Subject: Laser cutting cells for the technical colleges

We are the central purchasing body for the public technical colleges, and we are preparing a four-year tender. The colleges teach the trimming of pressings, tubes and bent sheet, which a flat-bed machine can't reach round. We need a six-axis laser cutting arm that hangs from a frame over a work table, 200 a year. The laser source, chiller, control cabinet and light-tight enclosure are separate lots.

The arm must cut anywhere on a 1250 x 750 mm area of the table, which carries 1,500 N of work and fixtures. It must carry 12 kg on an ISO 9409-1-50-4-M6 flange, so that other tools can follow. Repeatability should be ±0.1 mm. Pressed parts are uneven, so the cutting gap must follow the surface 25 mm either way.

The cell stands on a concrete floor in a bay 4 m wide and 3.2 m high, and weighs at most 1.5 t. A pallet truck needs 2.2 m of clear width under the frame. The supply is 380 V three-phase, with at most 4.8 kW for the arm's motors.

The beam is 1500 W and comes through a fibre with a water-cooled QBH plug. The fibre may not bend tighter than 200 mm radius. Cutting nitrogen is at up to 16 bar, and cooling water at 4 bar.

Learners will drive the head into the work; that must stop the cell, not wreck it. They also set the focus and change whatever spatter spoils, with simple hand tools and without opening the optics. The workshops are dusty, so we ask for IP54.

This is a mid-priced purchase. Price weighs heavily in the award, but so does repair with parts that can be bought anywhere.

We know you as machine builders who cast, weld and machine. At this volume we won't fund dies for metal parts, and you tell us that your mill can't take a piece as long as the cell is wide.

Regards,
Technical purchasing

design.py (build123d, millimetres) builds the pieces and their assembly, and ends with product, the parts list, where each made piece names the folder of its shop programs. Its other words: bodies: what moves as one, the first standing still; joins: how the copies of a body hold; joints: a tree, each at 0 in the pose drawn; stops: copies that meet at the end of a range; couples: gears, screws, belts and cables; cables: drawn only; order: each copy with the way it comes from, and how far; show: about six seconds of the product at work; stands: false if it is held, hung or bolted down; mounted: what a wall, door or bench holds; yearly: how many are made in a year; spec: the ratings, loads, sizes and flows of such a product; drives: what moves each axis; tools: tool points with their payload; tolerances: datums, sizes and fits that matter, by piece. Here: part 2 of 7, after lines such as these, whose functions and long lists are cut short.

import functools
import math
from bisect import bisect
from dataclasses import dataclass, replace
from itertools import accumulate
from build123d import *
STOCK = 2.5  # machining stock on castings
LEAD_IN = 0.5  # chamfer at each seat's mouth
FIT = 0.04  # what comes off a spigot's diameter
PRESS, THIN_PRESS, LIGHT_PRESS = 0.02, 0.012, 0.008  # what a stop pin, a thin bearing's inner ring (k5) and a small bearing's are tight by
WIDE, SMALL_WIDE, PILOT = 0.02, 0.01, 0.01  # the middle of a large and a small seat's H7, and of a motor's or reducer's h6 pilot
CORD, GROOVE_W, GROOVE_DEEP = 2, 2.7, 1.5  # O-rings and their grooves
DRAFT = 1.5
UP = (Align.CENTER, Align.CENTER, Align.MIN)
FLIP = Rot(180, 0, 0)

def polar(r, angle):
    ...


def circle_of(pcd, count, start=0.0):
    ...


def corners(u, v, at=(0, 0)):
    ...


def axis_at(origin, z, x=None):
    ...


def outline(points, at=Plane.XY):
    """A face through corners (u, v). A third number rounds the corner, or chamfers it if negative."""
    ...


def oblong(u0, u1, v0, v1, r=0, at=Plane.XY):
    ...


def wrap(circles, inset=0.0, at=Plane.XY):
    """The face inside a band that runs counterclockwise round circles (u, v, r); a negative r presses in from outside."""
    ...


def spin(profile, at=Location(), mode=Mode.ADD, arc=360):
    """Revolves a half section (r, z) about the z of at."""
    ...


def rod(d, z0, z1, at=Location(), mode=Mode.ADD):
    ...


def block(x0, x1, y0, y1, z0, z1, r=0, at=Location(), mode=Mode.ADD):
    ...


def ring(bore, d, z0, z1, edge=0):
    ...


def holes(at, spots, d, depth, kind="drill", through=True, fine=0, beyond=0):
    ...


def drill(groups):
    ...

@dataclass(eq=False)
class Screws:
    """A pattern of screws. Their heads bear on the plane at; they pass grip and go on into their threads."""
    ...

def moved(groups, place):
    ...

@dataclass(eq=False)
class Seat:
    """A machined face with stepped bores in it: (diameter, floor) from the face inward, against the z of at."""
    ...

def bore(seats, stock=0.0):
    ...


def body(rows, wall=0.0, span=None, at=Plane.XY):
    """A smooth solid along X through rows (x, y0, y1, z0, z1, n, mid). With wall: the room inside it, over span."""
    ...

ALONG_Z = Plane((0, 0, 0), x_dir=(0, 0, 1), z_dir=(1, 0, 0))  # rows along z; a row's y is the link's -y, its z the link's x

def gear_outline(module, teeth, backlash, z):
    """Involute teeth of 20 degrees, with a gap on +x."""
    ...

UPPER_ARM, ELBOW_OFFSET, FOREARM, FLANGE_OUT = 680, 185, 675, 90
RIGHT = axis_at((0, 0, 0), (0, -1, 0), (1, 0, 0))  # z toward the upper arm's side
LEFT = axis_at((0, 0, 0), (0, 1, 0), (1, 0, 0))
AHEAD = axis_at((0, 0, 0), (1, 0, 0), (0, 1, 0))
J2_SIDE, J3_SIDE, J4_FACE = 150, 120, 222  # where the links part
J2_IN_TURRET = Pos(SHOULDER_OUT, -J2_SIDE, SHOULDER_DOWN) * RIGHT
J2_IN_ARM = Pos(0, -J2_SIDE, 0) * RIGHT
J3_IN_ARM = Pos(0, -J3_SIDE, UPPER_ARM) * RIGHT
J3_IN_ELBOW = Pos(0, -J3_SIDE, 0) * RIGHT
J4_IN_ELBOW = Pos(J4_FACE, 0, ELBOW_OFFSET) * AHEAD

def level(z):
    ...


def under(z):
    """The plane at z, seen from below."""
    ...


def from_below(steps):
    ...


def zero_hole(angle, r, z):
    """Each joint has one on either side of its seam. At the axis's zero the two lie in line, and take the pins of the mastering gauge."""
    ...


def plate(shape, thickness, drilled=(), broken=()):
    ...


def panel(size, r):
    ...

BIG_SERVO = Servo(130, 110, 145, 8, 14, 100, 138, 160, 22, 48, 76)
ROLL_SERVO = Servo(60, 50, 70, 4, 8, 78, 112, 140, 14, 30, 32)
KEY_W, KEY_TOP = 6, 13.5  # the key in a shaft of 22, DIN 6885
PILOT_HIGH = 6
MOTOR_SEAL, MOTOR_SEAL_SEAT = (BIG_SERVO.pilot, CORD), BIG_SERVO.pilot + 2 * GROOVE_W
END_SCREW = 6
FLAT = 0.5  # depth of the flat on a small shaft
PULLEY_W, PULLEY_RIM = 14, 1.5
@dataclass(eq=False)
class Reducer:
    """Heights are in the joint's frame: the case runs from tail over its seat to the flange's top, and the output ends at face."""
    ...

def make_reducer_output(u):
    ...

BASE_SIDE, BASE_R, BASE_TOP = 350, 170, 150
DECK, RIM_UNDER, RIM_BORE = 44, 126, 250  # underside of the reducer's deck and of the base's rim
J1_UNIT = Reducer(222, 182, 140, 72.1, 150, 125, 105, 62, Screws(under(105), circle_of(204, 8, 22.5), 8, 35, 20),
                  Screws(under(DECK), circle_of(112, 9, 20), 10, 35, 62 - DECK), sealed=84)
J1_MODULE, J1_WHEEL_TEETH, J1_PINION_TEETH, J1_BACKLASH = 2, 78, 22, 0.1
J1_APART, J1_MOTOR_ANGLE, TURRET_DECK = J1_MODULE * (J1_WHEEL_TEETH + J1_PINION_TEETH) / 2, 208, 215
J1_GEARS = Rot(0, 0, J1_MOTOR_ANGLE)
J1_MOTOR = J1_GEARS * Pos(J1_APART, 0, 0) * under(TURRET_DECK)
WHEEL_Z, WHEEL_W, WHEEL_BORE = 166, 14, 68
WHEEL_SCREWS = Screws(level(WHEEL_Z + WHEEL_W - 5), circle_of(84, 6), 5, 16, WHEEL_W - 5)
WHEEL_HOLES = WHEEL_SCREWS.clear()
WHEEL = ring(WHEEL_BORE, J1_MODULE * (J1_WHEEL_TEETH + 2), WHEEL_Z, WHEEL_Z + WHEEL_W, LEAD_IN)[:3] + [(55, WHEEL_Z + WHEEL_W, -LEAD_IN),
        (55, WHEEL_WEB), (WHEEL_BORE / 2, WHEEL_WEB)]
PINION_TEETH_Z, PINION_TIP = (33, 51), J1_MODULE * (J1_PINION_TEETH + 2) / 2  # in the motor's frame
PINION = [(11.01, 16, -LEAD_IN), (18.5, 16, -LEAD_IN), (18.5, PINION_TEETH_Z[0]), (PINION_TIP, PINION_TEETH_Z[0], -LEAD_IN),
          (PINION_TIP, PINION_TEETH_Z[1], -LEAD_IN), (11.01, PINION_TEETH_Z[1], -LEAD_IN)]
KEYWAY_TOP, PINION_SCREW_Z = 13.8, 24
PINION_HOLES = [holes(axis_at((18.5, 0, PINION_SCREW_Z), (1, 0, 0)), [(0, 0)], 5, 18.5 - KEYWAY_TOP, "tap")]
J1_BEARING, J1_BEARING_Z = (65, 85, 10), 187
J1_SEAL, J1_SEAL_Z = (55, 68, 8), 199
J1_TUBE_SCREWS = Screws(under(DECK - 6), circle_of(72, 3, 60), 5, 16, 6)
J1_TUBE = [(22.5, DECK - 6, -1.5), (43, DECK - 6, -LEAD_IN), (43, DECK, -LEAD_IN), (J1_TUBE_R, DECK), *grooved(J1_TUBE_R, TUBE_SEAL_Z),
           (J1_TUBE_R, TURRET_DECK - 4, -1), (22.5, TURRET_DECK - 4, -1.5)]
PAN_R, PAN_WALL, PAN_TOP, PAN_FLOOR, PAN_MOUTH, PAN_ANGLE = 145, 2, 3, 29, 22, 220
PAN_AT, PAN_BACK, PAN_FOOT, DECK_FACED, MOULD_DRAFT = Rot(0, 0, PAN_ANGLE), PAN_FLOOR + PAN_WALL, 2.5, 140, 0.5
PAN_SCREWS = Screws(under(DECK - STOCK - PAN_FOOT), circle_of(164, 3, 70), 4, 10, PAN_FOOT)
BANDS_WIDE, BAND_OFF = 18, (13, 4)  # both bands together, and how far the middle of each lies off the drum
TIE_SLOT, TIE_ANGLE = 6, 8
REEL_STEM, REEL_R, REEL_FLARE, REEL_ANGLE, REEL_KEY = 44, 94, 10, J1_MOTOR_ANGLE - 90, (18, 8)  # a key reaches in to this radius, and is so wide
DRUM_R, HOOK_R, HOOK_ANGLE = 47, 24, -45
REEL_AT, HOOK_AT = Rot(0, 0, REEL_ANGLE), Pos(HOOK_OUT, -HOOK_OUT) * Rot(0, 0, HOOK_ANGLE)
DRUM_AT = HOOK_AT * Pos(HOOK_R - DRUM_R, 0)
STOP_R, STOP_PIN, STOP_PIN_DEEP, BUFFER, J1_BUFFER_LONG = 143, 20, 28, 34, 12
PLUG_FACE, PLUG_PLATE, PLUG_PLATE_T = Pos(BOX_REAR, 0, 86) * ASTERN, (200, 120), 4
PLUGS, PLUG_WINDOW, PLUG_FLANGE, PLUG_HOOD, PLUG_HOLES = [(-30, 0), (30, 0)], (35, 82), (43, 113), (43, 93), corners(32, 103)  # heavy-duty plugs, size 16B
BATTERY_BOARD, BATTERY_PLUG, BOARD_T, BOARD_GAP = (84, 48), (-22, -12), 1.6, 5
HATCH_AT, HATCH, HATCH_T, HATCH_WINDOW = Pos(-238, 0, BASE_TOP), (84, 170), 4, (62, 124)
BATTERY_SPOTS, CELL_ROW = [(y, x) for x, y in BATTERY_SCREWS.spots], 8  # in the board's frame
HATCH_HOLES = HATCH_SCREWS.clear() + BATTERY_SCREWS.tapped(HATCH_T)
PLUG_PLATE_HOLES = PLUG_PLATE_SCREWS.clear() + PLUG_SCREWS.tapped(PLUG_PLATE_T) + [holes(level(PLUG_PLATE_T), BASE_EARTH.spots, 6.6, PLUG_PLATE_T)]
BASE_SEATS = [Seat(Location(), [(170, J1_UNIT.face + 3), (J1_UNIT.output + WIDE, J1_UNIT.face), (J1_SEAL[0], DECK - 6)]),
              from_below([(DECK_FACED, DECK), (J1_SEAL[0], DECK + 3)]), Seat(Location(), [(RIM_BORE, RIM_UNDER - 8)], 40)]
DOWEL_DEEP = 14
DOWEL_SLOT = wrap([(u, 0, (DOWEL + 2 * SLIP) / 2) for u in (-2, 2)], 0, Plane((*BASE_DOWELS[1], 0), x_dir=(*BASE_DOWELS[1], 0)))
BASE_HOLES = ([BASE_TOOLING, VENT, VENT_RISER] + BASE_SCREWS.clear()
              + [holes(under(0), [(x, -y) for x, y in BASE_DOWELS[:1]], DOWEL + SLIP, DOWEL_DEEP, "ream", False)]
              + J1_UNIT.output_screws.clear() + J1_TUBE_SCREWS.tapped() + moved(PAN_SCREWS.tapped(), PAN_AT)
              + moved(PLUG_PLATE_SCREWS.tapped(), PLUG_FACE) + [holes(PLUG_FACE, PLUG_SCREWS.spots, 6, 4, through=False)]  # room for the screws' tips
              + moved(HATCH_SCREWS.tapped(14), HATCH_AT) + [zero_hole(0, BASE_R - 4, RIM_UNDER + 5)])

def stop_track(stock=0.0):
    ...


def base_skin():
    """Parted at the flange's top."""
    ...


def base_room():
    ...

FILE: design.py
def make_base():
    skin, room = base_skin(), base_room()
    with BuildPart() as base:
        add(skin)
        add(room, mode=Mode.SUBTRACT)
        split(bisect_by=Plane.XY, keep=Keep.TOP)
        split(bisect_by=Plane.XY.offset(BASE_TOP), keep=Keep.BOTTOM)
        extrude(stop_track(), 30, dir=(0, 0, 1), mode=Mode.SUBTRACT)
        bore(BASE_SEATS)
        extrude(DOWEL_SLOT, DOWEL_DEEP, dir=(0, 0, 1), mode=Mode.SUBTRACT)
        drill(BASE_HOLES)
    return base.part


def make_connector_plate():
    with BuildPart() as part:
        extrude(panel(PLUG_PLATE, 8), PLUG_PLATE_T, dir=(0, 0, 1))
        for plug in PLUGS:
            extrude(Pos(*plug) * panel(PLUG_WINDOW, 3), PLUG_PLATE_T, dir=(0, 0, 1), mode=Mode.SUBTRACT)
        drill(PLUG_PLATE_HOLES)
    return part.part


def make_base_plug():
    """Bulkhead housing and hood, with the cable's gland."""
    with BuildPart() as plug:
        extrude(panel(PLUG_FLANGE, 4), 4, dir=(0, 0, 1))
        block(-16, 16, -39, 39, -16, 0, 2)
        extrude(Plane.XY.offset(4) * panel(PLUG_HOOD, 5), 24, dir=(0, 0, 1))
        extrude(Plane.XY.offset(28) * panel(PLUG_HOOD, 9), 42, taper=4)
        rod(34, 70, 88)
        drill([holes(level(4), PLUG_HOLES, 4.5, 4)])
    return plug.part


def make_battery_hatch():
    return plate(panel(HATCH, 8), HATCH_T, HATCH_HOLES)


def make_battery_board():
    return plate(panel(BATTERY_BOARD, 0), BOARD_T,
                 [holes(level(BOARD_T), BATTERY_SPOTS, 3.2, BOARD_T), holes(level(BOARD_T), [(23.2, CELL_ROW - 6), (-23.2, CELL_ROW + 6)], 2.6, BOARD_T)])


def turned(profile, drilled=()):
    with BuildPart() as part:
        spin(profile)
        drill(drilled)
    return part.part


def make_j1_cable_tube():
    return turned(J1_TUBE, J1_TUBE_SCREWS.clear())


def tie_slot(x0, x1, at):
    """A tie lies in it, and goes round the bands and the wall beside them."""
    return at * Solid.make_box(x1 - x0, TIE_SLOT, PAN_WALL, Plane((x0, -TIE_SLOT / 2, PAN_FLOOR)))


PAN_TIE = tie_slot(PAN_R - BANDS_WIDE - 2, PAN_R + 2 * PAN_WALL, Rot(0, 0, TIE_ANGLE))
REEL_TIE = tie_slot(HOOK_R - PAN_WALL - 2, HOOK_R + BANDS_WIDE + 2, HOOK_AT)


def snail_wall(arcs, foot):
    """A drafted wall with round ends. Its middle follows arcs (radius, place, sweep)."""
    middle = Wire([at * Edge.make_circle(r, Plane.XY.offset(foot), 0, sweep) for r, at, sweep in arcs])
    root = Face(middle.offset_2d(PAN_WALL / 2))
    extrude(root if root.normal_at().Z < 0 else -root, foot - PAN_TOP, taper=MOULD_DRAFT)


def make_harness_pan():
    """Keeps the spiral off the casting. The second half of its rim closes in, which leaves a mouth on +x."""
    deck, well, hub, pilot, rim = DECK - STOCK, REEL_R + 1.5, REEL_R + 5, DECK_FACED / 2 - 0.5, PAN_R + PAN_WALL / 2
    halves = [(rim, Location(), 180), (rim - PAN_MOUTH / 2, Pos(-PAN_MOUTH / 2, 0) * Rot(0, 0, 180), 180)]
    with BuildPart() as pan:
        snail_wall(halves, PAN_BACK)
        for r, at, sweep in halves:
            spin([(0, PAN_FLOOR), (r - 0.8, PAN_FLOOR, 1.5), (r - 0.8, PAN_FLOOR - 2), (r, PAN_FLOOR - 2), (r, PAN_BACK), (0, PAN_BACK)], at, arc=sweep)
        rod(2 * hub, PAN_FLOOR, PAN_BACK, mode=Mode.SUBTRACT)
        spin([(hub, PAN_FLOOR), (hub, PAN_BACK), (well + PAN_WALL, PAN_BACK, 0.5), (well + PAN_WALL - 0.5, deck, 3), (pilot, deck, 0.5),
              (pilot, DECK - 0.5, -LEAD_IN), (pilot - PAN_WALL, DECK - 0.5), (pilot - PAN_WALL - 0.2, deck - PAN_FOOT),
              (well - 0.5, deck - PAN_FOOT, 1), (well, PAN_FLOOR, 1.5)])
        add(PAN_TIE, mode=Mode.SUBTRACT)
        drill(PAN_SCREWS.clear())
    return pan.part


def make_harness_reel():
    """Its stem lines the J1 tube, and its disc covers the screws in the deck. It hangs on the keys of the harness plate."""
    root, end, foot = REEL_STEM / 2, TURRET_DECK + CLAMP_T, PAN_BACK + REEL_FLARE
    tip = root - (end - PAN_BACK) * math.tan(math.radians(MOULD_DRAFT))
    with BuildPart() as reel:
        snail_wall([(DRUM_R - PAN_WALL / 2, DRUM_AT * Rot(0, 0, 90), 270), (HOOK_R - PAN_WALL / 2, HOOK_AT, 90 - HOOK_ANGLE)], foot)
        spin([(REEL_R, PAN_BACK - 1), (root - 1, PAN_BACK - 1, REEL_FLARE + 1), (root - 1, end), (REEL_R, end)], mode=Mode.SUBTRACT)
        spin([(root - PAN_WALL, PAN_FLOOR, REEL_FLARE + PAN_WALL), (REEL_R, PAN_FLOOR, 0.5), (REEL_R, PAN_BACK), (root, PAN_BACK, REEL_FLARE),
              (tip, end, -LEAD_IN), (BUSH_HOLE / 2, end, -LEAD_IN), (BUSH_HOLE / 2 - 0.1, end - BUSH_GRIP), (tip - PAN_WALL, end - BUSH_GRIP)])
        flanks = [face for face in reel.faces() if face.bounding_box().min.Z < PAN_TOP + 1]
        fillet([edge for face in flanks for edge in face.edges() if edge.bounding_box().min.Z > PAN_FLOOR - 1], 0.5)
        block(-root, root, -REEL_KEY[1] / 2 - 0.2, REEL_KEY[1] / 2 + 0.2, TURRET_DECK, end, mode=Mode.SUBTRACT)
        add(REEL_TIE, mode=Mode.SUBTRACT)
    return reel.part


CENTRE_GEAR_HOLES = WHEEL_SCREWS.tapped(9)


def make_centre_gear():
    """The reducer's input, a sleeve whose teeth inside the reducer are not drawn."""
    pilot, journal = (WHEEL_BORE - FIT) / 2, (J1_BEARING[0] + THIN_PRESS) / 2
    return turned([(29, 118), (36, 118, -0.5), (36, WHEEL_Z - 9), (48, WHEEL_Z - 9), (48, WHEEL_Z), (pilot, WHEEL_Z), (pilot, J1_BEARING_Z, -0.3),
                   (journal, J1_BEARING_Z), (journal, J1_BEARING_Z + 9.5, -0.5), (29, J1_BEARING_Z + 9.5)], CENTRE_GEAR_HOLES)


def make_j1_wheel():
    with BuildPart() as wheel:
        spin(WHEEL)
        extrude(gear_outline(J1_MODULE, J1_WHEEL_TEETH, J1_BACKLASH, WHEEL_Z), WHEEL_W, dir=(0, 0, 1), mode=Mode.INTERSECT)
        drill(WHEEL_HOLES)
    return wheel.part


def make_j1_pinion():
    with BuildPart() as pinion:
        spin(PINION)
        extrude(gear_outline(J1_MODULE, J1_PINION_TEETH, J1_BACKLASH, 0), PINION_TEETH_Z[1], dir=(0, 0, 1), mode=Mode.INTERSECT)
        block(0, KEYWAY_TOP, -KEY_W / 2 - 0.01, KEY_W / 2 + 0.01, 0, PINION_TEETH_Z[1], mode=Mode.SUBTRACT)
        drill(PINION_HOLES)
    return pinion.part


# ---------------------------------------------------------------- J2 and J3 share one layout
HUB_GAP, HUB_WALL, HUB_OUT, MOTOR_BACK = 3, 34, 54, -95  # heights in the joint's frame
J2_UNIT = Reducer(189, 160, 148, 33, -56, -32, -9, 16, Screws(level(-9), circle_of(174, 16, 11.25), 8, 40, 23),
                  Screws(level(HUB_WALL + 2), circle_of(118, 9), 10, 35, 20), sealed=58)
J3_UNIT = Reducer(159, 130, 118, 33, -56, -28, -8, 16, Screws(level(-8), circle_of(145, 16, 11.25), 6, 35, 20),
                  Screws(level(HUB_WALL + 1.6), circle_of(90, 9), 8, 35, 19.6), sealed=58)
J2_RATIO, J3_RATIO = 141, 105
J2_R, J3_R = 112, 90
# Hard stops: urethane sleeves meet the upper arm's flanks 3 degrees past each end of the range, on two posts of the turret and two pins in the elbow
J2_POSTS, J2_POST, J2_BUFFER, J2_BUFFER_LONG = [polar(150, angle) for angle in (-81, -118)], 40, 56, 36
J3_PINS, J3_BUFFER_LONG = [(110, 47), (74, 84)], 27
BARREL_ZERO, HUB_ZERO = -38, 18
INPUT_GEAR_END = 85  # in the motor's frame
INPUT_SCREW = Screws(level(INPUT_GEAR_END), [(0, 0)], END_SCREW, 50, INPUT_GEAR_END - BIG_SERVO.out)
J2_MOTOR_TURN = Rot(0, 0, 180)
HUB_COVER_T = 3
GREASE_PLUG, GREASE_PLUG_LONG, DRAIN_Z = 10, 8, -68
HUB_PORT = holes(level(HUB_WALL), [(0, 0)], GREASE_PLUG, HUB_WALL - J2_UNIT.face, "tap", fine=1)
J2_DRAIN, J3_DRAIN = (holes(axis_at((0, y, DRAIN_Z), (0, y, 0)), [(0, 0)], GREASE_PLUG, 12, "tap", False, 1, abs(y) - 12 - 52) for y in (J2_R, -J3_R - 3))


def barrel_seats(u, r):
    """The reducer's seat and the motor's pilot are cut in one set-up, so the input gear runs within 0.03 of the reducer's axis."""
    return [Seat(Location(), [(2 * r + 14, 0), (u.flange + 3, u.seat), (u.spigot + WIDE, u.tail - 2), (BIG_SERVO.pilot + WIDE, MOTOR_BACK - 6)]),
            Seat(under(MOTOR_BACK), [(172, 0), (MOTOR_SEAL_SEAT, -GROOVE_DEEP), (BIG_SERVO.pilot + WIDE, -PILOT_HIGH)], 30)]


def barrel_holes(u):
    return u.case_screws.tapped() + moved(BIG_SERVO.screws(30).tapped(), level(MOTOR_BACK))


def hub_seats(u, r):
    return [from_below([(2 * r + 14, HUB_GAP), (u.output + WIDE, u.face)]), Seat(Location(), [(2 * r + 4, HUB_OUT), (u.output - 6, HUB_WALL)], 30)]


def hub_cover_screws(u):
    return Screws(level(HUB_OUT + HUB_COVER_T), circle_of(u.output + 14, 4, 45), 5, 12, HUB_COVER_T)


def make_input_gear():
    """The reducer's input on the motor's shaft; its teeth are not drawn."""
    with BuildPart() as gear:
        spin([(11.01, 10, -0.5), (16, 10, -0.5), (16, INPUT_GEAR_END, -1), (3.3, INPUT_GEAR_END), (3.3, BIG_SERVO.out), (11.01, BIG_SERVO.out)])
        block(0, KEYWAY_TOP, -KEY_W / 2 - 0.01, KEY_W / 2 + 0.01, 10, BIG_SERVO.out, mode=Mode.SUBTRACT)
    return gear.part


def hub_cover(u):
    with BuildPart() as cover:
        rod(u.output + 30, HUB_OUT, HUB_OUT + HUB_COVER_T)
        drill(hub_cover_screws(u).clear())
    return cover.part


def make_shoulder_cover():
    return hub_cover(J2_UNIT)


def make_elbow_cover():
    return hub_cover(J3_UNIT)


# The harness parts at two keyed couplers, in the turret's lead-out box and in the elbow's pouch. Each comes out with its lid
HARNESS_LID, HARNESS_LID_T, HARNESS_WINDOW = (92, 72), 2, (64, 44)
HARNESS_LID_SCREWS = Screws(level(HARNESS_LID_T), corners(80, 60), 4, 10, HARNESS_LID_T)
COUPLER_X, COUPLER_HALF, COUPLER_DEEP, TRUNK_DEEP, COUPLER_PLUG = (-6, 28), 18, 48, 42, 6
COUPLER_SCREWS = Screws(level(HARNESS_LID_T), [(COUPLER_X[0] + 6, 0), (COUPLER_X[1] - 6, 0)], 3, 8, HARNESS_LID_T)
LEAD_SOCKETS = [(x, y) for y in (-13.5, -4.5, 4.5, 13.5) for x in (3, 19)]


def harness_window(at, size, wall):
    extrude(at * level(STOCK) * panel(size, 8), wall + STOCK, dir=-Plane(at).z_dir, mode=Mode.SUBTRACT)


def make_harness_lid():
    return plate(panel(HARNESS_LID, 6), HARNESS_LID_T, HARNESS_LID_SCREWS.clear() + COUPLER_SCREWS.clear())


def make_harness_coupler():
    """The conduit's two trunk cables plug into its end, and the leads of the link into its back."""
    with BuildPart() as coupler:
        block(*COUPLER_X, -COUPLER_HALF, COUPLER_HALF, -COUPLER_DEEP, 0, 2)
        block(COUPLER_X[0] - COUPLER_PLUG, COUPLER_X[0], -14, 14, -COUPLER_DEEP, COUPLER_DEEP - 2 * TRUNK_DEEP)
        with Locations(*[(x, y, -COUPLER_DEEP - COUPLER_PLUG) for x, y in LEAD_SOCKETS]):
            Box(11, 7.5, COUPLER_PLUG, align=UP)
        drill(COUPLER_SCREWS.tapped())
    return coupler.part


# ---------------------------------------------------------------- turret
SKIRT_Z, SKIRT_TOP, SKIRT_R = BASE_TOP + 2, 176, 190
TURRET_HUB, TURRET_WALL = 120, 11
# A rubber lip is stretched round the hub, and rubs in the bore of the base's rim
TURRET_SEAL = [(TURRET_HUB - 0.1, 127), (TURRET_HUB + 3, 127), (TURRET_HUB + 3, 133), (RIM_BORE / 2 + 0.15, 134), (RIM_BORE / 2 + 0.15, 135.5),
               (TURRET_HUB - 0.1, 135.5)]
# z, left side, right side (as -y), rear, front, fullness, widest at x
TURRET_ROWS = [(170, -178, 180, -150, 180, 2.1, 0), (230, -176, 180, -130, 186, 2.2, 15), (300, -160, 184, -85, 205, 2.3, 50),
               (370, -120, 194, -20, 233, 2.5, 100), (430, -60, 204, 30, 253, 2.7, 135), (490, 0, 210, 50, 252, 2.8, 150)]
TURRET_RIM = [(200, 268), (150, 280), (95, 310), (35, 368), (-20, 425), (-82, 486)]  # y, z of the shell's edge
CONDUIT_AT, CONDUIT_D = Pos(112, -222, 218), 26
BOX_LID, BOX_WALL = Pos(38, -246, 223) * RIGHT * Rot(0, 0, 90), 9
CONDUIT_GLAND = holes(CONDUIT_AT, [(0, 0)], 25, 9, "tap", fine=1.5)
BOOM_LEVEL = Pos(60, 208, 260) * Rot(0, 0, 8.5)
BOOM_AT = BOOM_LEVEL * Rot(0, -4.3, 0)  # x along the boom
BOOM_PAD, BOOM_PLATE_T = 20, 8
BOOM_SCREWS = Screws(level(BOOM_PAD + BOOM_PLATE_T), [(-34, -46), (2, -46)], 10, 25, BOOM_PLATE_T)
EYE_AT, EYE_THREAD, EYE_SHANK, EYE_RING = BOOM_LEVEL * Pos(-107, -58, 10), 10, 17, (25, 45)  # the arm is lifted by an eye bolt, DIN 580
EYE_LUG = 24  # thickness of the lug that it stands in
EYE_HOLE = holes(EYE_AT, [(0, 0)], EYE_THREAD, EYE_LUG, "tap")
TURRET_SEATS = [from_below([(2 * TURRET_HUB + 6, J1_UNIT.seat), (J1_UNIT.spigot + WIDE, J1_UNIT.tail + 2), (168, J1_BEARING_Z - 3),
                            (J1_BEARING[1] + WIDE, J1_BEARING_Z + J1_BEARING[2]), (J1_SEAL[1], J1_SEAL_Z + J1_SEAL[2]), (58, TURRET_DECK + 8)]),
                Seat(J1_MOTOR * FLIP, [(178, 0), (MOTOR_SEAL_SEAT, -GROOVE_DEEP), (BIG_SERVO.pilot + WIDE, -PILOT_HIGH), (56, -55)]),
                *moved(barrel_seats(J2_UNIT, J2_R), J2_IN_TURRET)]
# These hold the casting on the mill
TURRET_TOOLING = holes(under(SKIRT_Z - STOCK), [(2, -168), (-32, 135), (128, -45)], 8, SKIRT_TOP + 3 - SKIRT_Z + STOCK)
SKIRT_FACED = TURRET_HUB + 1.5  # the skirt's underside is milled from this radius outward
# A plate turns the reel by two keys, and a split bush in the reel's end grips the harness and laps over the plate
J1_LEADS = [(8, 10, 5), (6, 9, -6), (8, 1, 9), (6, 1, -8), (10, -9, 4), (8, -8, -7)]  # diameter, and x, y in the reel
CLAMP_AT, CLAMP_T, CLAMP_HOLE = J1_GEARS * level(TURRET_DECK), 3, 42
BUSH_HOLE, BUSH_GRIP = 34, 6
CLAMP_SCREWS = Screws(level(CLAMP_T), [(0, -42), (0, 42)], 4, 10, CLAMP_T)
J1_PORTS = holes(level(197), [(0, -75), (0, 75)], GREASE_PLUG, 197 - J1_BEARING_Z + 3, "tap", fine=1)  # for grease
TURRET_PORTS = [EYE_HOLE, CONDUIT_GLAND, J1_PORTS, J2_DRAIN.moved(J2_IN_TURRET), *moved(HARNESS_LID_SCREWS.tapped(BOX_WALL), BOX_LID)]
TURRET_HOLES = ([TURRET_TOOLING] + J1_UNIT.case_screws.tapped() + moved(BIG_SERVO.screws(30).tapped(), J1_MOTOR)
                + moved(barrel_holes(J2_UNIT), J2_IN_TURRET) + moved(BOOM_SCREWS.tapped(), BOOM_AT)
                + [holes(under(SKIRT_Z), [(STOP_R, 0)], STOP_PIN - PRESS, STOP_PIN_DEEP, "ream", False)] + moved(CLAMP_SCREWS.tapped(), CLAMP_AT)
                + TURRET_PORTS + [zero_hole(0, SKIRT_R, SKIRT_Z + 8), zero_hole(0, J2_R, BARREL_ZERO).moved(J2_IN_TURRET)])


@functools.cache
def turret_casting():
    outer, inner = body(TURRET_ROWS, at=ALONG_Z), body(TURRET_ROWS, TURRET_WALL, (SKIRT_TOP + 2, 480), ALONG_Z)
    with BuildPart() as turret:
        # the shell that sweeps from the skirt up to the shoulder
        add(outer)
        extrude(outline([(-J2_SIDE, 300), (-185, 235), (-260, 235), (-260, 520), (-J2_SIDE, 520)], Plane.YZ), 300, both=True, mode=Mode.SUBTRACT)
        with BuildPart(mode=Mode.SUBTRACT):
            add(inner)
            block(-300, 300, -300, -J2_SIDE + 14, 0, 600, mode=Mode.SUBTRACT)
        with BuildSketch(Plane.YZ):
            with BuildLine():
                Spline(TURRET_RIM)
                Polyline(TURRET_RIM[-1], (TURRET_RIM[-1][0], 520), (TURRET_RIM[0][0], 520), TURRET_RIM[0])
            make_face()
        extrude(amount=300, both=True, mode=Mode.SUBTRACT)
        extrude(outline([(15, 220), (15, -60), (-2, -110, 30), (-2, -260), (-260, -260), (-260, 220)], Plane.XY.offset(SKIRT_Z)), 400, dir=(0, 0, 1),
                mode=Mode.SUBTRACT)
        # skirt, hub and the J1 gear case
        with BuildPart():
            spin([(0, SKIRT_Z - STOCK), (SKIRT_R, SKIRT_Z - STOCK, 2), (SKIRT_R, SKIRT_TOP - 6, 6), (SKIRT_R - 14, SKIRT_TOP + 3), (0, SKIRT_TOP + 3)])
            extrude(outline([(10, 200), (-80, 60), (-80, -60), (-25, -200), (250, -200), (250, 200)], Plane.XY.offset(SKIRT_Z - 5)), 45, dir=(0, 0, 1),
                    mode=Mode.INTERSECT)
        spin([(0, J1_UNIT.seat - STOCK), (TURRET_HUB, J1_UNIT.seat - STOCK), (TURRET_HUB, SKIRT_TOP + 14, 12), (62, SKIRT_TOP + 22),
              (52, TURRET_DECK), (0, TURRET_DECK)])
        block(-68, 68, -68, 68, -STOCK, TURRET_DECK - SKIRT_Z + STOCK, 24, J1_MOTOR)
        spin([(0, SKIRT_TOP), (21, SKIRT_TOP), (21, SKIRT_Z + STOP_PIN_DEEP + 12, 8), (0, SKIRT_Z + STOP_PIN_DEEP + 12)], Pos(STOP_R, 0, 0))
        # shoulder barrel with its lug, and the posts of J2's stops
        spin([(0, MOTOR_BACK - STOCK), (J2_R - 20, MOTOR_BACK - STOCK), (J2_R - 16, MOTOR_BACK + 14, 6), (J2_R, MOTOR_BACK + 18, 8), (J2_R, STOCK),
              (0, STOCK)], J2_IN_TURRET)
        block(-42, 2, J2_R - 12, J2_R + 24, -42, -4, 10, J2_IN_TURRET)
        for post in J2_POSTS:
            spin([(0, -30), (26, -30, 10), (26, HUB_GAP, 2), (J2_POST / 2, HUB_GAP), (J2_POST / 2, HUB_GAP + J2_BUFFER_LONG, 3),
                  (0, HUB_GAP + J2_BUFFER_LONG)], J2_IN_TURRET * Pos(*post))
        # pad for the boom, and the box that leads the harness out
        block(-52, 20, -72, -28, -92, BOOM_PAD, 14, BOOM_AT)
        block(-52, 44, -80, -68, -90, 38, 4, BOOM_LEVEL)  # a flat for the vice
        block(-15, 70, -14, 16, -EYE_LUG, 0, 14, EYE_AT)
        block(-64, 22, -68, -20, BOOM_PAD, BOOM_PAD + 24, 6, BOOM_AT, Mode.SUBTRACT)
        with BuildPart() as box:
            extrude(outline([(-8, SKIRT_TOP - 10), (140, SKIRT_TOP - 10), (140, CONDUIT_AT.position.Z), (84, CONDUIT_AT.position.Z), (84, 282),
                             (-8, 282)], Plane.XZ.offset(J2_SIDE - 12)), 108, dir=(0, -1, 0))
            fillet(box.edges().filter_by(Axis.Y) + box.faces().sort_by(Axis.Y)[0].edges(), 8)
        extrude(outline([(2, 174, 4), (130, 174, 4), (130, 209, 4), (74, 209), (74, 272, 4), (2, 272, 4)], Plane.XZ.offset(J2_SIDE + 10)), 77,
                dir=(0, -1, 0), mode=Mode.SUBTRACT)
        extrude(oblong(10, 66, 220, 266, 12, Plane.XZ.offset(J2_SIDE - 30)), 45, dir=(0, -1, 0), mode=Mode.SUBTRACT)
        harness_window(BOX_LID, HARNESS_WINDOW, BOX_WALL)
        bore(TURRET_SEATS, STOCK)
    return turret.part


def machined(casting, seats, drilled):
    with BuildPart() as part:
        add(casting)
        bore(seats)
        drill(drilled)
    return part.part


def make_turret():
    casting = turret_casting()
    with BuildPart() as turret:
        add(casting)
        spin(ring(2 * SKIRT_FACED, 2 * SKIRT_R + 6, SKIRT_Z - 2 * STOCK, SKIRT_Z), mode=Mode.SUBTRACT)
        bore(TURRET_SEATS)
        drill(TURRET_HOLES)
    return turret.part


def make_turret_seal():
    return turned(TURRET_SEAL)


def make_eye_bolt():
    bore_d, d = EYE_RING
    with BuildPart() as bolt:
        spin([(0, -EYE_SHANK), (EYE_THREAD / 2, -EYE_SHANK, -1), (EYE_THREAD / 2, 0), (bore_d / 2, 0), (bore_d / 2, 4), (7, 8), (0, 8)])
        with Locations(Pos(0, 0, d / 2 + 0.5) * LEFT):
            Torus((d + bore_d) / 4, (d - bore_d) / 4)
    return bolt.part


def make_harness_plate():
    with BuildPart() as part:
        extrude(wrap([(0, -42, 8), (1, 0, 32), (0, 42, 8), (-1, 0, 32)]), CLAMP_T, dir=(0, 0, 1))
        drill(CLAMP_SCREWS.clear() + [holes(level(CLAMP_T), [(0, 0)], CLAMP_HOLE, CLAMP_T)])
        for turn in (90, 270):
            block(REEL_KEY[0], CLAMP_HOLE / 2 + 2, -REEL_KEY[1] / 2, REEL_KEY[1] / 2, 0, CLAMP_T, 0.5, Rot(0, 0, turn))
    return part.part


def make_harness_bush():
    r, brim, top, barb = BUSH_HOLE / 2 + 0.2, CLAMP_HOLE / 2 + 3, CLAMP_T + 6, CLAMP_T - BUSH_GRIP
    return turned([(0, barb - 2), (r, barb - 2), (r + 1, barb), (r, barb), (r, CLAMP_T), (brim, CLAMP_T), (brim, top, 2), (0, top)],
                  [holes(level(top), [(x, y)], d, top - barb + 2) for d, x, y in J1_LEADS])


def make_conduit_gland():
    # the conduit that it holds is drawn without its corrugations
    with BuildPart() as gland:
        spin([(10, -9), (12.5, -9), (12.5, 0), (16, 0), (16, 22, 3), (CONDUIT_D / 2 + 0.2, 22), (CONDUIT_D / 2 + 0.2, 6), (10, 6)])
        with BuildSketch():
            RegularPolygon(16.5, 6, major_radius=False)
            Circle(10, mode=Mode.SUBTRACT)
        extrude(amount=5)
    return gland.part


# ---------------------------------------------------------------- upper arm
ARM_WALL = 8
# z, inner side, outer side (as -y), rear, front, fullness, parting
ARM_ROWS = [(20, 156, 196, -104, 104, 5.5, 0), (110, 156, 210, -108, 80, 5.5, 0), (190, 158, 236, -106, 52, 5.5, 0),
            (280, 160, 250, -104, 38, 5.5, 0), (400, 160, 250, -104, 32, 5.5, 0), (500, 146, 230, -102, 32, 5.5, 0), (590, 128, 194, -94, 46, 5.5, 0),
            (668, 126, 168, -82, 74, 5.5, 0)]
ARM_HOLLOW = (135, 570)
ARM_WINDOWS = [(140, 225), (480, 565)]  # where the conduit goes in and comes out
ARM_SEATS = moved(hub_seats(J2_UNIT, J2_R), J2_IN_ARM) + moved(hub_seats(J3_UNIT, J3_R), J3_IN_ARM)

ARM_TOOLING = holes(Pos(0, -125, 0) * LEFT, [(-32, -z) for z0, z1 in ARM_WINDOWS for z in (z0 + 18, z1 - 18)], 6.6, 48)  # they hold the casting on the router
ARM_HOLES = [ARM_TOOLING] + [g for u, at, angle, r in ((J2_UNIT, J2_IN_ARM, 0, J2_R), (J3_UNIT, J3_IN_ARM, 180, J3_R))
                             for g in moved(u.output_screws.clear() + hub_cover_screws(u).tapped() + [HUB_PORT, zero_hole(angle, r, HUB_ZERO)], at)]


@functools.cache
def upper_arm_casting():
    outer, inner = body(ARM_ROWS, at=ALONG_Z), body(ARM_ROWS, ARM_WALL, ARM_HOLLOW, ALONG_Z)
    with BuildPart() as arm:
        add(outer)
        for r, at in ((J2_R, J2_IN_ARM), (J3_R, J3_IN_ARM)):
            spin([(0, HUB_GAP - STOCK), (r, HUB_GAP - STOCK), (r, HUB_OUT - 18, 20), (r - 14, HUB_OUT + STOCK), (0, HUB_OUT + STOCK)], at)
        add(inner, mode=Mode.SUBTRACT)
        for z0, z1 in ARM_WINDOWS:
            extrude(oblong(-54, -10, z0, z1, 20, Plane.XZ.offset(188)), 90, dir=(0, -1, 0), mode=Mode.SUBTRACT)
        bore(ARM_SEATS, STOCK)
    return arm.part


def make_upper_arm():
    return machined(upper_arm_casting(), ARM_SEATS, ARM_HOLES)


# ---------------------------------------------------------------- elbow and J4; heights in J4's frame, whose x is the elbow's y
J4_R, J4_WAIST, J4_REAR, J4_RECESS, J4_MOTOR_Z = 84, 66, -182, -166, -153
# J4's output screws bear on a steel ring, which lies on a milled face inside the forearm's root, and a dowel clocks the forearm
ROOT_GAP, ROOT_WALL, ROOT_BORE, ROOT_RING = 1, 21, 56, (56.5, 87, 3)
ROOT_PIN, ROOT_PIN_AT, ROOT_PIN_DEEP = 8, (36, 0), 10
J4_UNIT = Reducer(142, 118, 100, 56.1, -55, -27, -11, 6, Screws(level(-11), circle_of(132, 12, 15), 5, 25, 16),
                  Screws(level(ROOT_WALL + ROOT_RING[2]), circle_of(72, 8, 22.5), 6, 30, 18))
J4_RATIO, J4_TEETH, J4_APART, J4_BELT_ANGLE = 50, (48, 24), 108.3, -8
J4_BELT = Rot(0, 0, J4_BELT_ANGLE)
J4_MOTOR = Pos(*polar(J4_APART, J4_BELT_ANGLE)) * under(J4_MOTOR_Z)
J4_MOTOR_TURN = Rot(0, 0, 90)
J4_WEB, J4_MOTOR_FLAT = J4_MOTOR_Z - J4_RECESS, 72  # the motor's face is milled from this far off J4 outward
# The J4 motor's screws pass wide holes into a nut plate, so that it slides 1.7 each way to tighten its belt
J4_MOTOR_SCREWS = replace(ROLL_SERVO.screws(25), grip=ROLL_SERVO.flange + J4_WEB)
NUT_PLATE, NUT_PLATE_T, NUT_PLATE_BORE = (56.5, 56.5), 4, 46
NUT_PLATE_HOLES = [holes(level(NUT_PLATE_T), J4_MOTOR_SCREWS.spots, J4_MOTOR_SCREWS.d, NUT_PLATE_T, "tap")]
J4_BEARING, J4_HOLLOW, REAR_WALL = (55, 72, 9), 36, 18  # the bearing's outer ring slides in a plain bore
J4_PULLEY_Z = J4_RECESS - 3
DRIVE_TUBE_SCREWS = Screws(under(-73), circle_of(68, 4, 45), 4, 14, 6)
DRIVE_TUBE_END = J4_PULLEY_Z - PULLEY_W - 1
TUBE_JOURNAL = (J4_BEARING[0] + THIN_PRESS) / 2
DRIVE_TUBE = [(22.5, DRIVE_TUBE_END, -LEAD_IN), (TUBE_JOURNAL, DRIVE_TUBE_END, -LEAD_IN), (TUBE_JOURNAL, J4_RECESS + 9), (29.5, J4_RECESS + 9),
              (29.5, -73), (39, -73, -LEAD_IN), (39, -67, -LEAD_IN), (24.98, -67), (24.98, -64, -LEAD_IN), (22.5, -64, -LEAD_IN)]
BELT_CASE = [(0, 0, 68), (*polar(J4_APART, J4_BELT_ANGLE), 46)]
# The wrist's leads pass inside the belt's loop, so that the belt comes off over them. A shield keeps them off the drive tube, and a guard
# leads them past the pulley and grips them. The plugs pass the wall's bare hole, and the leads then go sideways into the guard's slit bush
CABLE_WAY_R, CABLE_WAY_D, GUARD_T, GUARD_BORE, GUARD_SLIT, SLIT_ANGLE = 50, 18, 2, 14.6, 5, 60
GUARD_Z = DRIVE_TUBE_END - 1
GUARD_SCREW = Screws(under(GUARD_Z - GUARD_T), [(67, 0)], 4, 30, J4_RECESS - GUARD_Z + GUARD_T)
J4_FLOOR, GUIDE_D, GUIDE_BORE = J4_UNIT.tail - 5, J4_HOLLOW - 3, 28
# J4 winds and unwinds a coil in these four leads, which are heat-set side by side. It runs from the tie on the guard's saddle to a split grommet in
# the cable guide, and the guard's sleeve keeps it off the drive tube
COIL_R, COIL_PITCH, COIL_TURNS, COIL_Z, COIL_AT = 16.5, 20, 5.75, GUARD_Z - GUARD_T - 12, Rot(0, 0, -61)
COIL_TAIL = [(16, 37, 4.5), (13.5, 77, 11), (11, 147, 20.5), (11, 202, 34), (7, 233, 52)]  # it runs out into the guide: radius, turn, advance
COIL_SLEEVE, SLEEVE_END, SADDLE_OUT = (40.6, 43), -64.5, 23
GUIDE_END, GUIDE_LIP, GUIDE_LIP_T = -68, -12, 4
GUIDE_LEADS = [(4, -4, 4), (4.5, 4, 4), (4, 4, -4), (4.5, -4, -4)]  # in their order in the coil: diameter, x, y
COIL_LANE = COIL_PITCH / len(GUIDE_LEADS)
BELT_COVER_HIGH, CASE_RIM = 28, 6
BELT_CASE_FACE = J4_IN_ELBOW * wrap(BELT_CASE, -2, Plane.XY.offset(J4_REAR))
BELT_COVER_SCREWS = Screws(under(J4_REAR - 12),
                           [(x, -y) for x, y in [polar(BELT_CASE[0][2] - CASE_RIM, a) for a in (80, 172, 264)]
                            + [(BELT_CASE[1][0] + u, BELT_CASE[1][1] + v)
                               for u, v in (polar(BELT_CASE[1][2] - CASE_RIM, a) for a in (-86, -8, 70))]], 4, 20, 12)
# z, left side, right side (as -y), rear, front, fullness, widest at x
NECK_ROWS = [(-10, 22, 112, -80, 80, 4, 0), (45, -12, 113, -58, 132, 3.6, 35), (100, -46, 108, 0, 180, 3.2, 88), (148, -56, 84, 52, 204, 3, 125),
             (190, -52, 58, 72, 206, 3, 135)]
POUCH_AT, POUCH_R = Pos(0, -122, 168) * AHEAD, 66  # the harness's pouch on the right side
POUCH_Z, POUCH_LID = (62, 205), Pos(118, -190, 168) * RIGHT
# The conduit ends in a swivel gland on the pouch's lid. It points outboard, along J3, so the conduit arches clear of the upper arm at every angle
POUCH_PAD, POUCH_WINDOW, POUCH_LID_T, POUCH_COUPLER = (112, 72), (88, 44), 5, Pos(-12, 0, 0) * Rot(0, 0, 180)
POUCH_SCREWS = Screws(level(POUCH_LID_T), corners(100, 60), 4, 12, POUCH_LID_T)
POUCH_COUPLER_SCREWS = Screws(POUCH_COUPLER * level(POUCH_LID_T), COUPLER_SCREWS.spots, 3, 10, POUCH_LID_T)
POUCH_GLAND = holes(level(POUCH_LID_T), [(30, 0)], 25, POUCH_LID_T, "tap", fine=1.5)
POUCH_LID_HOLES = POUCH_SCREWS.clear() + POUCH_COUPLER_SCREWS.clear() + [POUCH_GLAND]
# The leads of the J3 and J4 motors come out through a split grommet in a round plate.
GROMMET_AT, GROMMET_HOLE, GROMMET_PLATE, GROMMET_PLATE_T, GROMMET_WAY = Pos(118, 50, 88) * LEFT, 25, 58, 4, 31
# Each has a hole of its own size there, which seals and grips it: diameter, x, y
ELBOW_LEADS = [(7, -2, 4.5), (4, 5.5, 1), (5, -5, -2.5), (5, 1.5, -5.5)]
GROMMET_SCREWS = Screws(level(GROMMET_PLATE_T), circle_of(46, 4, 45), 4, 10, GROMMET_PLATE_T)
J4_BEARING_SEAT = from_below([(88, J4_RECESS), (J4_BEARING[1] + WIDE, J4_RECESS + REAR_WALL + 4)]).moved(J4_IN_ELBOW)
ELBOW_SEATS = [*moved(barrel_seats(J3_UNIT, J3_R), J3_IN_ELBOW),
               Seat(J4_IN_ELBOW, [(2 * J4_R + 12, 0), (J4_UNIT.flange + 2, J4_UNIT.seat), (J4_UNIT.spigot + WIDE, J4_FLOOR)]),
               J4_BEARING_SEAT, Seat(J4_IN_ELBOW * J4_MOTOR, [(ROLL_SERVO.side - 2, J4_WEB), (ROLL_SERVO.pilot + 4, -5)], 1),
               *[Seat(J3_IN_ELBOW * Pos(*pin), [(BUFFER + 4, 0)], J3_BUFFER_LONG + 3) for pin in J3_PINS],
               Seat(GROMMET_AT, [(GROMMET_PLATE + 4, 0), (GROMMET_WAY, -40)], 6)]
J3_PIN_HOLES = holes(Location(), J3_PINS, STOP_PIN - PRESS, STOP_PIN_DEEP, "ream", False)
# These hold the casting on the mill, and lie under the belt cover
ELBOW_TOOLING = holes(J4_IN_ELBOW * under(J4_RECESS), [polar(CABLE_WAY_R, angle) for angle in (-40, 140, 50, 230)], 6.6, REAR_WALL)
ELBOW_HOLES = ([ELBOW_TOOLING] + moved(barrel_holes(J3_UNIT) + [J3_DRAIN, J3_PIN_HOLES, zero_hole(180, J3_R, BARREL_ZERO)], J3_IN_ELBOW)
               + moved(J4_UNIT.case_screws.tapped() + BELT_COVER_SCREWS.tapped() + moved(GUARD_SCREW.tapped(), J4_BELT)
                       + [holes(J4_MOTOR * level(J4_WEB), J4_MOTOR_SCREWS.spots, 7.5, J4_WEB), zero_hole(90, J4_R + 1, BARREL_ZERO),
                          holes(J4_BELT * under(J4_RECESS), [(CABLE_WAY_R, 0)], CABLE_WAY_D, REAR_WALL)], J4_IN_ELBOW)
               + moved(POUCH_SCREWS.tapped(), POUCH_LID) + moved(GROMMET_SCREWS.tapped(), GROMMET_AT))


def screw_bosses(screws, d, z0, z1, at=Location()):
    """Keeps metal round each screw, in a room that is being drawn."""
    for place in screws.places:
        rod(d, z0, z1, at * Pos(place.position.X, place.position.Y, 0), Mode.SUBTRACT)


@functools.cache
def elbow_casting():
    neck, hollow = body(NECK_ROWS, at=ALONG_Z), body(NECK_ROWS, 8, (66, 176), ALONG_Z)
    at = J4_IN_ELBOW
    with BuildPart() as elbow:
        add(neck)
        spin([(0, MOTOR_BACK - 16), (J3_R + 4, MOTOR_BACK - 16, 4), (J3_R + 4, MOTOR_BACK + 14, 20), (J3_R, MOTOR_BACK + 40, 20), (J3_R, STOCK),
              (0, STOCK)], J3_IN_ELBOW)
        spin([(0, J4_MOTOR_Z - 6), (J4_WAIST, J4_MOTOR_Z - 6), (J4_WAIST, -75, 30), (J4_R, -45, 20), (J4_R, STOCK), (0, STOCK)], at)
        with BuildPart() as case:
            extrude(at * wrap(BELT_CASE, 0, Plane.XY.offset(J4_REAR - STOCK)), J4_MOTOR_Z - J4_REAR + 2 * STOCK, dir=(1, 0, 0))
            fillet(case.faces().sort_by(Axis.X)[-1].edges(), 6)
        spin([(0, POUCH_Z[0]), (POUCH_R, POUCH_Z[0], 12), (POUCH_R, POUCH_Z[1], 40), (0, POUCH_Z[1])], POUCH_AT)
        extrude(POUCH_LID * level(STOCK) * panel(POUCH_PAD, 6), 30, dir=(0, 1, 0))
        extrude(oblong(-34, 34, -92, -8, 10, Plane.XZ.offset(-50)).moved(at), J4_R - 49, dir=(0, 0, 1))  # pad for the user's fittings
        rod(GROMMET_PLATE, -34, STOCK, GROMMET_AT)
        block(70, 116, -20, 20, -46, -8, 9, J3_IN_ELBOW * Rot(0, 0, -78))  # lug
        with BuildPart(mode=Mode.SUBTRACT):
            add(hollow)
            rod(2 * J4_WAIST - 14, J4_RECESS + REAR_WALL, J4_UNIT.tail - 20, at)
            rod(J4_UNIT.spigot - 2 * STOCK, J4_UNIT.tail - 22, J4_UNIT.tail, at)
            spin([(0, POUCH_Z[0] + 8), (POUCH_R - 6, POUCH_Z[0] + 8, 6), (POUCH_R - 6, POUCH_Z[1] - 6, 34), (0, POUCH_Z[1] - 6)], POUCH_AT)
            extrude(oblong(78, 170, 150, 193, 6, Plane.XZ.offset(45)), 35, dir=(0, -1, 0))  # the pouch opens into the J4 housing
            rod(40, POUCH_Z[0] + 8, 150, Pos(0, -88, 128) * AHEAD)  # and over a blunt edge into the neck
            rod(GROMMET_PLATE, -15, 0, GROMMET_AT, Mode.SUBTRACT)
            rod(2 * J3_R + 4, MOTOR_BACK - 90, 0, J3_IN_ELBOW, Mode.SUBTRACT)
            rod(J4_UNIT.flange + 14, J4_UNIT.tail + 2, 0, at, Mode.SUBTRACT)
            rod(J4_UNIT.spigot + 14, J4_UNIT.tail - 8, 0, at, Mode.SUBTRACT)
            rod(2 * BELT_CASE[0][2] + 16, J4_REAR - 50, J4_RECESS + 12, at, Mode.SUBTRACT)
        harness_window(POUCH_LID, POUCH_WINDOW, 16)
        for pin in J3_PINS:
            spin([(0, -STOP_PIN_DEEP - 12), (BUFFER / 2, -STOP_PIN_DEEP - 12, 8), (BUFFER / 2, STOCK), (0, STOCK)], J3_IN_ELBOW * Pos(*pin))
        extrude(at * wrap(BELT_CASE, -1, Plane.XY.offset(J4_REAR - STOCK)), 50, dir=(-1, 0, 0), mode=Mode.SUBTRACT)  # room for the belt cover
        block(-30, 30, -30, 30, J4_MOTOR_Z - 5, -20, 4, at * J4_MOTOR, Mode.SUBTRACT)  # and for the J4 motor
        block(-33, 0, -30, 30, -115, -20, 4, at * J4_MOTOR, Mode.SUBTRACT)
        rod(J4_UNIT.spigot - 2 * STOCK, J4_UNIT.tail - 22, J4_UNIT.tail, at, Mode.SUBTRACT)
        with BuildPart(mode=Mode.SUBTRACT):
            extrude(at * wrap(BELT_CASE, CASE_RIM, Plane.XY.offset(J4_REAR - 5)), J4_RECESS - J4_REAR + 5, dir=(1, 0, 0))
            screw_bosses(BELT_COVER_SCREWS, 13, J4_REAR - 5, J4_RECESS, at)
            rod(84, J4_RECESS - STOCK, J4_RECESS, at, Mode.SUBTRACT)
        rod(173, MOTOR_BACK - 90, MOTOR_BACK - STOCK, J3_IN_ELBOW, Mode.SUBTRACT)
        bore(ELBOW_SEATS, STOCK)
    return elbow.part


def make_elbow():
    casting = elbow_casting()
    with BuildPart() as elbow:
        add(casting)
        extrude(BELT_CASE_FACE, 50, dir=(-1, 0, 0), mode=Mode.SUBTRACT)
        block(J4_MOTOR_FLAT, 170, -80, 80, J4_MOTOR_Z, J4_MOTOR_Z + 10, 0, J4_IN_ELBOW, Mode.SUBTRACT)
        extrude(POUCH_LID * panel((POUCH_PAD[0] + 2, POUCH_PAD[1] + 2), 0), 2 * STOCK, dir=(0, -1, 0), mode=Mode.SUBTRACT)
        bore(ELBOW_SEATS)
        drill(ELBOW_HOLES)
    return elbow.part


def make_nut_plate():
    return plate(panel(NUT_PLATE, 3.5), NUT_PLATE_T, NUT_PLATE_HOLES + [holes(level(NUT_PLATE_T), [(0, 0)], NUT_PLATE_BORE, NUT_PLATE_T)])


def make_panel_grommet(hole, wall, leads):
    """It sits tight in a wall that lies under z = 0, which closes it round its leads."""
    # it is cut open on one side, to go round leads that have their plugs on; the cut is not drawn
    r, waist = hole / 2, hole / 2 + 0.2
    return turned([(0, 2), (r + 3, 2, 1), (r + 3, 0), (waist, 0), (waist, -wall), (r + 2, -wall), (r, -wall - 2), (0, -wall - 2)],
                  [holes(level(2), [(x, y)], d, wall + 4) for d, x, y in leads])


def make_blanking_plug():
    r = FORK_BOLT_HOLE / 2
    return turned([(0, 1), (r + 2, 1, -0.5), (r + 2, 0), (r, 0), (r, -CHEEK_WALL), (r + 1, -CHEEK_WALL), (r, -CHEEK_WALL - 1), (0, -CHEEK_WALL - 1)])


def make_grommet_plate():
    return turned(ring(GROMMET_HOLE, GROMMET_PLATE, 0, GROMMET_PLATE_T), GROMMET_SCREWS.clear())


def make_pouch_lid():
    return plate(panel(POUCH_PAD, 6), POUCH_LID_T, POUCH_LID_HOLES)


J4_INPUT_HOLES = DRIVE_TUBE_SCREWS.tapped(9)


def make_j4_input():
    """The hollow shaft that carries the wave generator."""
    return turned([(25, -67), (39, -67), (39, -58), (28, -58), (28, 3), (J4_HOLLOW / 2, 3), (J4_HOLLOW / 2, -63), (25, -63)], J4_INPUT_HOLES)


def make_j4_output():
    return machined(make_reducer_output(J4_UNIT), [], [holes(level(J4_UNIT.face), [ROOT_PIN_AT], ROOT_PIN, ROOT_PIN_DEEP, "ream", False)])


def make_drive_tube():
    with BuildPart() as tube:
        spin(DRIVE_TUBE)
        block(27.5 - FLAT, 30, -10, 10, DRIVE_TUBE_END, J4_PULLEY_Z - 1, mode=Mode.SUBTRACT)
        drill(DRIVE_TUBE_SCREWS.clear())
    return tube.part


def make_tube_shield():
    """Its flange is shut in behind the reducer."""
    rear, rim, top = J4_RECESS + REAR_WALL + 1, J4_UNIT.spigot / 2 - 0.3, J4_UNIT.tail - 0.2
    return turned([(38, rear), (40, rear, -0.5), (40, -90), (43, -82), (43, J4_FLOOR, 2), (rim, J4_FLOOR, -0.5), (rim, top), (41, top, -1), (41, -81.5),
                   (38, -89.5)])


def make_lead_guard():
    """A plate over the pulley, with a bush through the wall, a leg for its screw, a saddle for the leads' tie and a sleeve for their coil.
    The bush and a peg in one of the elbow's tooling holes centre the sleeve in the drive tube, and its far end lies round the cable guide."""
    top, way, leg = GUARD_Z - GUARD_T, Pos(CABLE_WAY_R, 0, 0), Pos(*GUARD_SCREW.spots[0])
    bush_end, (x, y, _) = J4_RECESS + REAR_WALL, ((J4_IN_ELBOW * J4_BELT).inverse() * ELBOW_TOOLING.places[3]).position
    inside, outside, neck, peg = COIL_SLEEVE[0] / 2, COIL_SLEEVE[1] / 2, GUIDE_D / 2 + 0.3, ELBOW_TOOLING.d / 2 - 0.2
    with BuildPart() as guard:
        extrude(wrap([(0, 0, 42), (*GUARD_SCREW.spots[0], 5.5)], 0, Plane.XY.offset(top)), GUARD_T, dir=(0, 0, 1))
        extrude(wrap([(0, 0, 30), (x, y, 5.5)], 0, Plane.XY.offset(top)), GUARD_T, dir=(0, 0, 1))
        rod(CABLE_WAY_D - 0.4, top, bush_end, way)
        rod(10, top, J4_RECESS, leg)
        spin([(0, top), (5, top), (5, J4_RECESS), (peg, J4_RECESS), (peg, J4_RECESS + 5, -LEAD_IN), (0, J4_RECESS + 5)], Pos(x, y))
        saddle = (COIL_R - COIL_LANE / 2, COIL_R - COIL_LANE / 2 + COIL_PITCH)
        block(*saddle, SADDLE_OUT - 4, SADDLE_OUT + 4, top - 11, top, 0, COIL_AT)
        block(*saddle, SADDLE_OUT - 2, SADDLE_OUT + 2, top - 8, top - 6, 0, COIL_AT, Mode.SUBTRACT)
        block(0, GUARD_SCREW.spots[0][0] - CABLE_WAY_R, -5, 1, top, J4_RECESS - 1, 0, way)  # a web from bush to leg
        spin([(0, top), (GUARD_BORE / 2 + 1, top), (GUARD_BORE / 2, top + 2), (GUARD_BORE / 2, bush_end), (0, bush_end)], way, Mode.SUBTRACT)
        block(0, 30, -GUARD_SLIT / 2, GUARD_SLIT / 2, top, bush_end, 0, way * Rot(0, 0, SLIT_ANGLE), Mode.SUBTRACT)
        spin([(0, top), (outside, top), (outside, SLEEVE_END, -LEAD_IN), (0, SLEEVE_END)])
        spin([(0, top), (inside + 1, top), (inside, top + 1), (inside, GUIDE_END - 2), (neck, GUIDE_END), (neck, SLEEVE_END - 1), (neck + 1, SLEEVE_END),
              (0, SLEEVE_END)], mode=Mode.SUBTRACT)
        drill(GUARD_SCREW.clear())
    return guard.part


COVER_WALL, NOTCH, SPOT_FACE = 4, 9, 0.8


@functools.cache
def cover_skin(circles, high, crown):
    """A cast cover that lies on z = 0, with stock under its rim."""
    with BuildPart() as skin:
        extrude(wrap(circles, 0, Plane.XY.offset(-STOCK)), high + STOCK, taper=DRAFT)
        fillet(skin.faces().sort_by(Axis.Z)[-1].edges(), crown)
    return skin.part


@functools.cache
def cover_casting(circles, high, crown, screws):
    """Each screw's head lies in a notch that is open to the side."""
    skin, rim = cover_skin(circles, high, crown), wrap(circles).outer_wire()
    with BuildPart() as cover:
        add(skin)
        with BuildPart(mode=Mode.SUBTRACT) as room:
            extrude(wrap(circles, COVER_WALL + 0.5, Plane.XY.offset(-STOCK)), high + STOCK - COVER_WALL, taper=2)
            fillet(room.faces().sort_by(Axis.Z)[-1].edges(), crown - COVER_WALL)
            with Locations(*[(x, y, -STOCK) for x, y in screws.spots]):
                Cone(7.5, 9.5, high + STOCK, align=UP, mode=Mode.SUBTRACT)
        for x, y in screws.spots:
            out = rim.closest_points(Vector(x, y))[0] - Vector(x, y)
            floor = Plane((x, y, screws.grip + SPOT_FACE), x_dir=out)
            extrude(wrap([(0, 0, NOTCH / 2), (20, 0, NOTCH / 2)], 0, floor), high, taper=-2, mode=Mode.SUBTRACT)
    return cover.part


def cover_holes(screws):
    return replace(screws, at=level(screws.grip)).clear(SPOT_FACE)


def cast_cover(circles, high, crown, screws):
    casting = cover_casting(circles, high, crown, screws)
    with BuildPart() as cover:
        add(casting)
        split(bisect_by=Plane.XY, keep=Keep.TOP)
        drill(cover_holes(screws))
    return cover.part


def mirrored(circles):
    return tuple((u, -v, r) for u, v, r in circles[::-1])


BELT_COVER = (mirrored(BELT_CASE), BELT_COVER_HIGH, 22, BELT_COVER_SCREWS)


def make_belt_cover():
    return cast_cover(*BELT_COVER)


# ---------------------------------------------------------------- forearm
FORK_GAP, CHEEK_FACE, CHEEK_WALL, CHEEK_COVER_HIGH = 47, 95, 6, 25  # from the middle
CHEEK = ((FOREARM, 0, 53), (465, 416, -400), (292, -22, 40), (292, -58, 40), (400, 300, 400))  # x, z, radius
CHEEK_SPOTS = [(268, -82), (268, 2), (420, -93), (440, 10), (608, -57), (608, 35)]
BOWL_WALL, SHOULDER_WALL, SHOULDER_CORED = 8, 7, (292, 445)  # each cheek's pocket follows the bowl, and runs up into the shoulder over it
ROOT_ROWS = [(J4_FACE + ROOT_GAP - STOCK, -84, 84, -84, 84, 2, 0), (270, -87, 87, -86, 82, 2.05, 0), (330, -90, 90, -88, 70, 2.3, -12),
             (400, -88, 88, -88, 42, 2.8, -28), (490, -84, 84, -80, 6, 3.2, -38)]
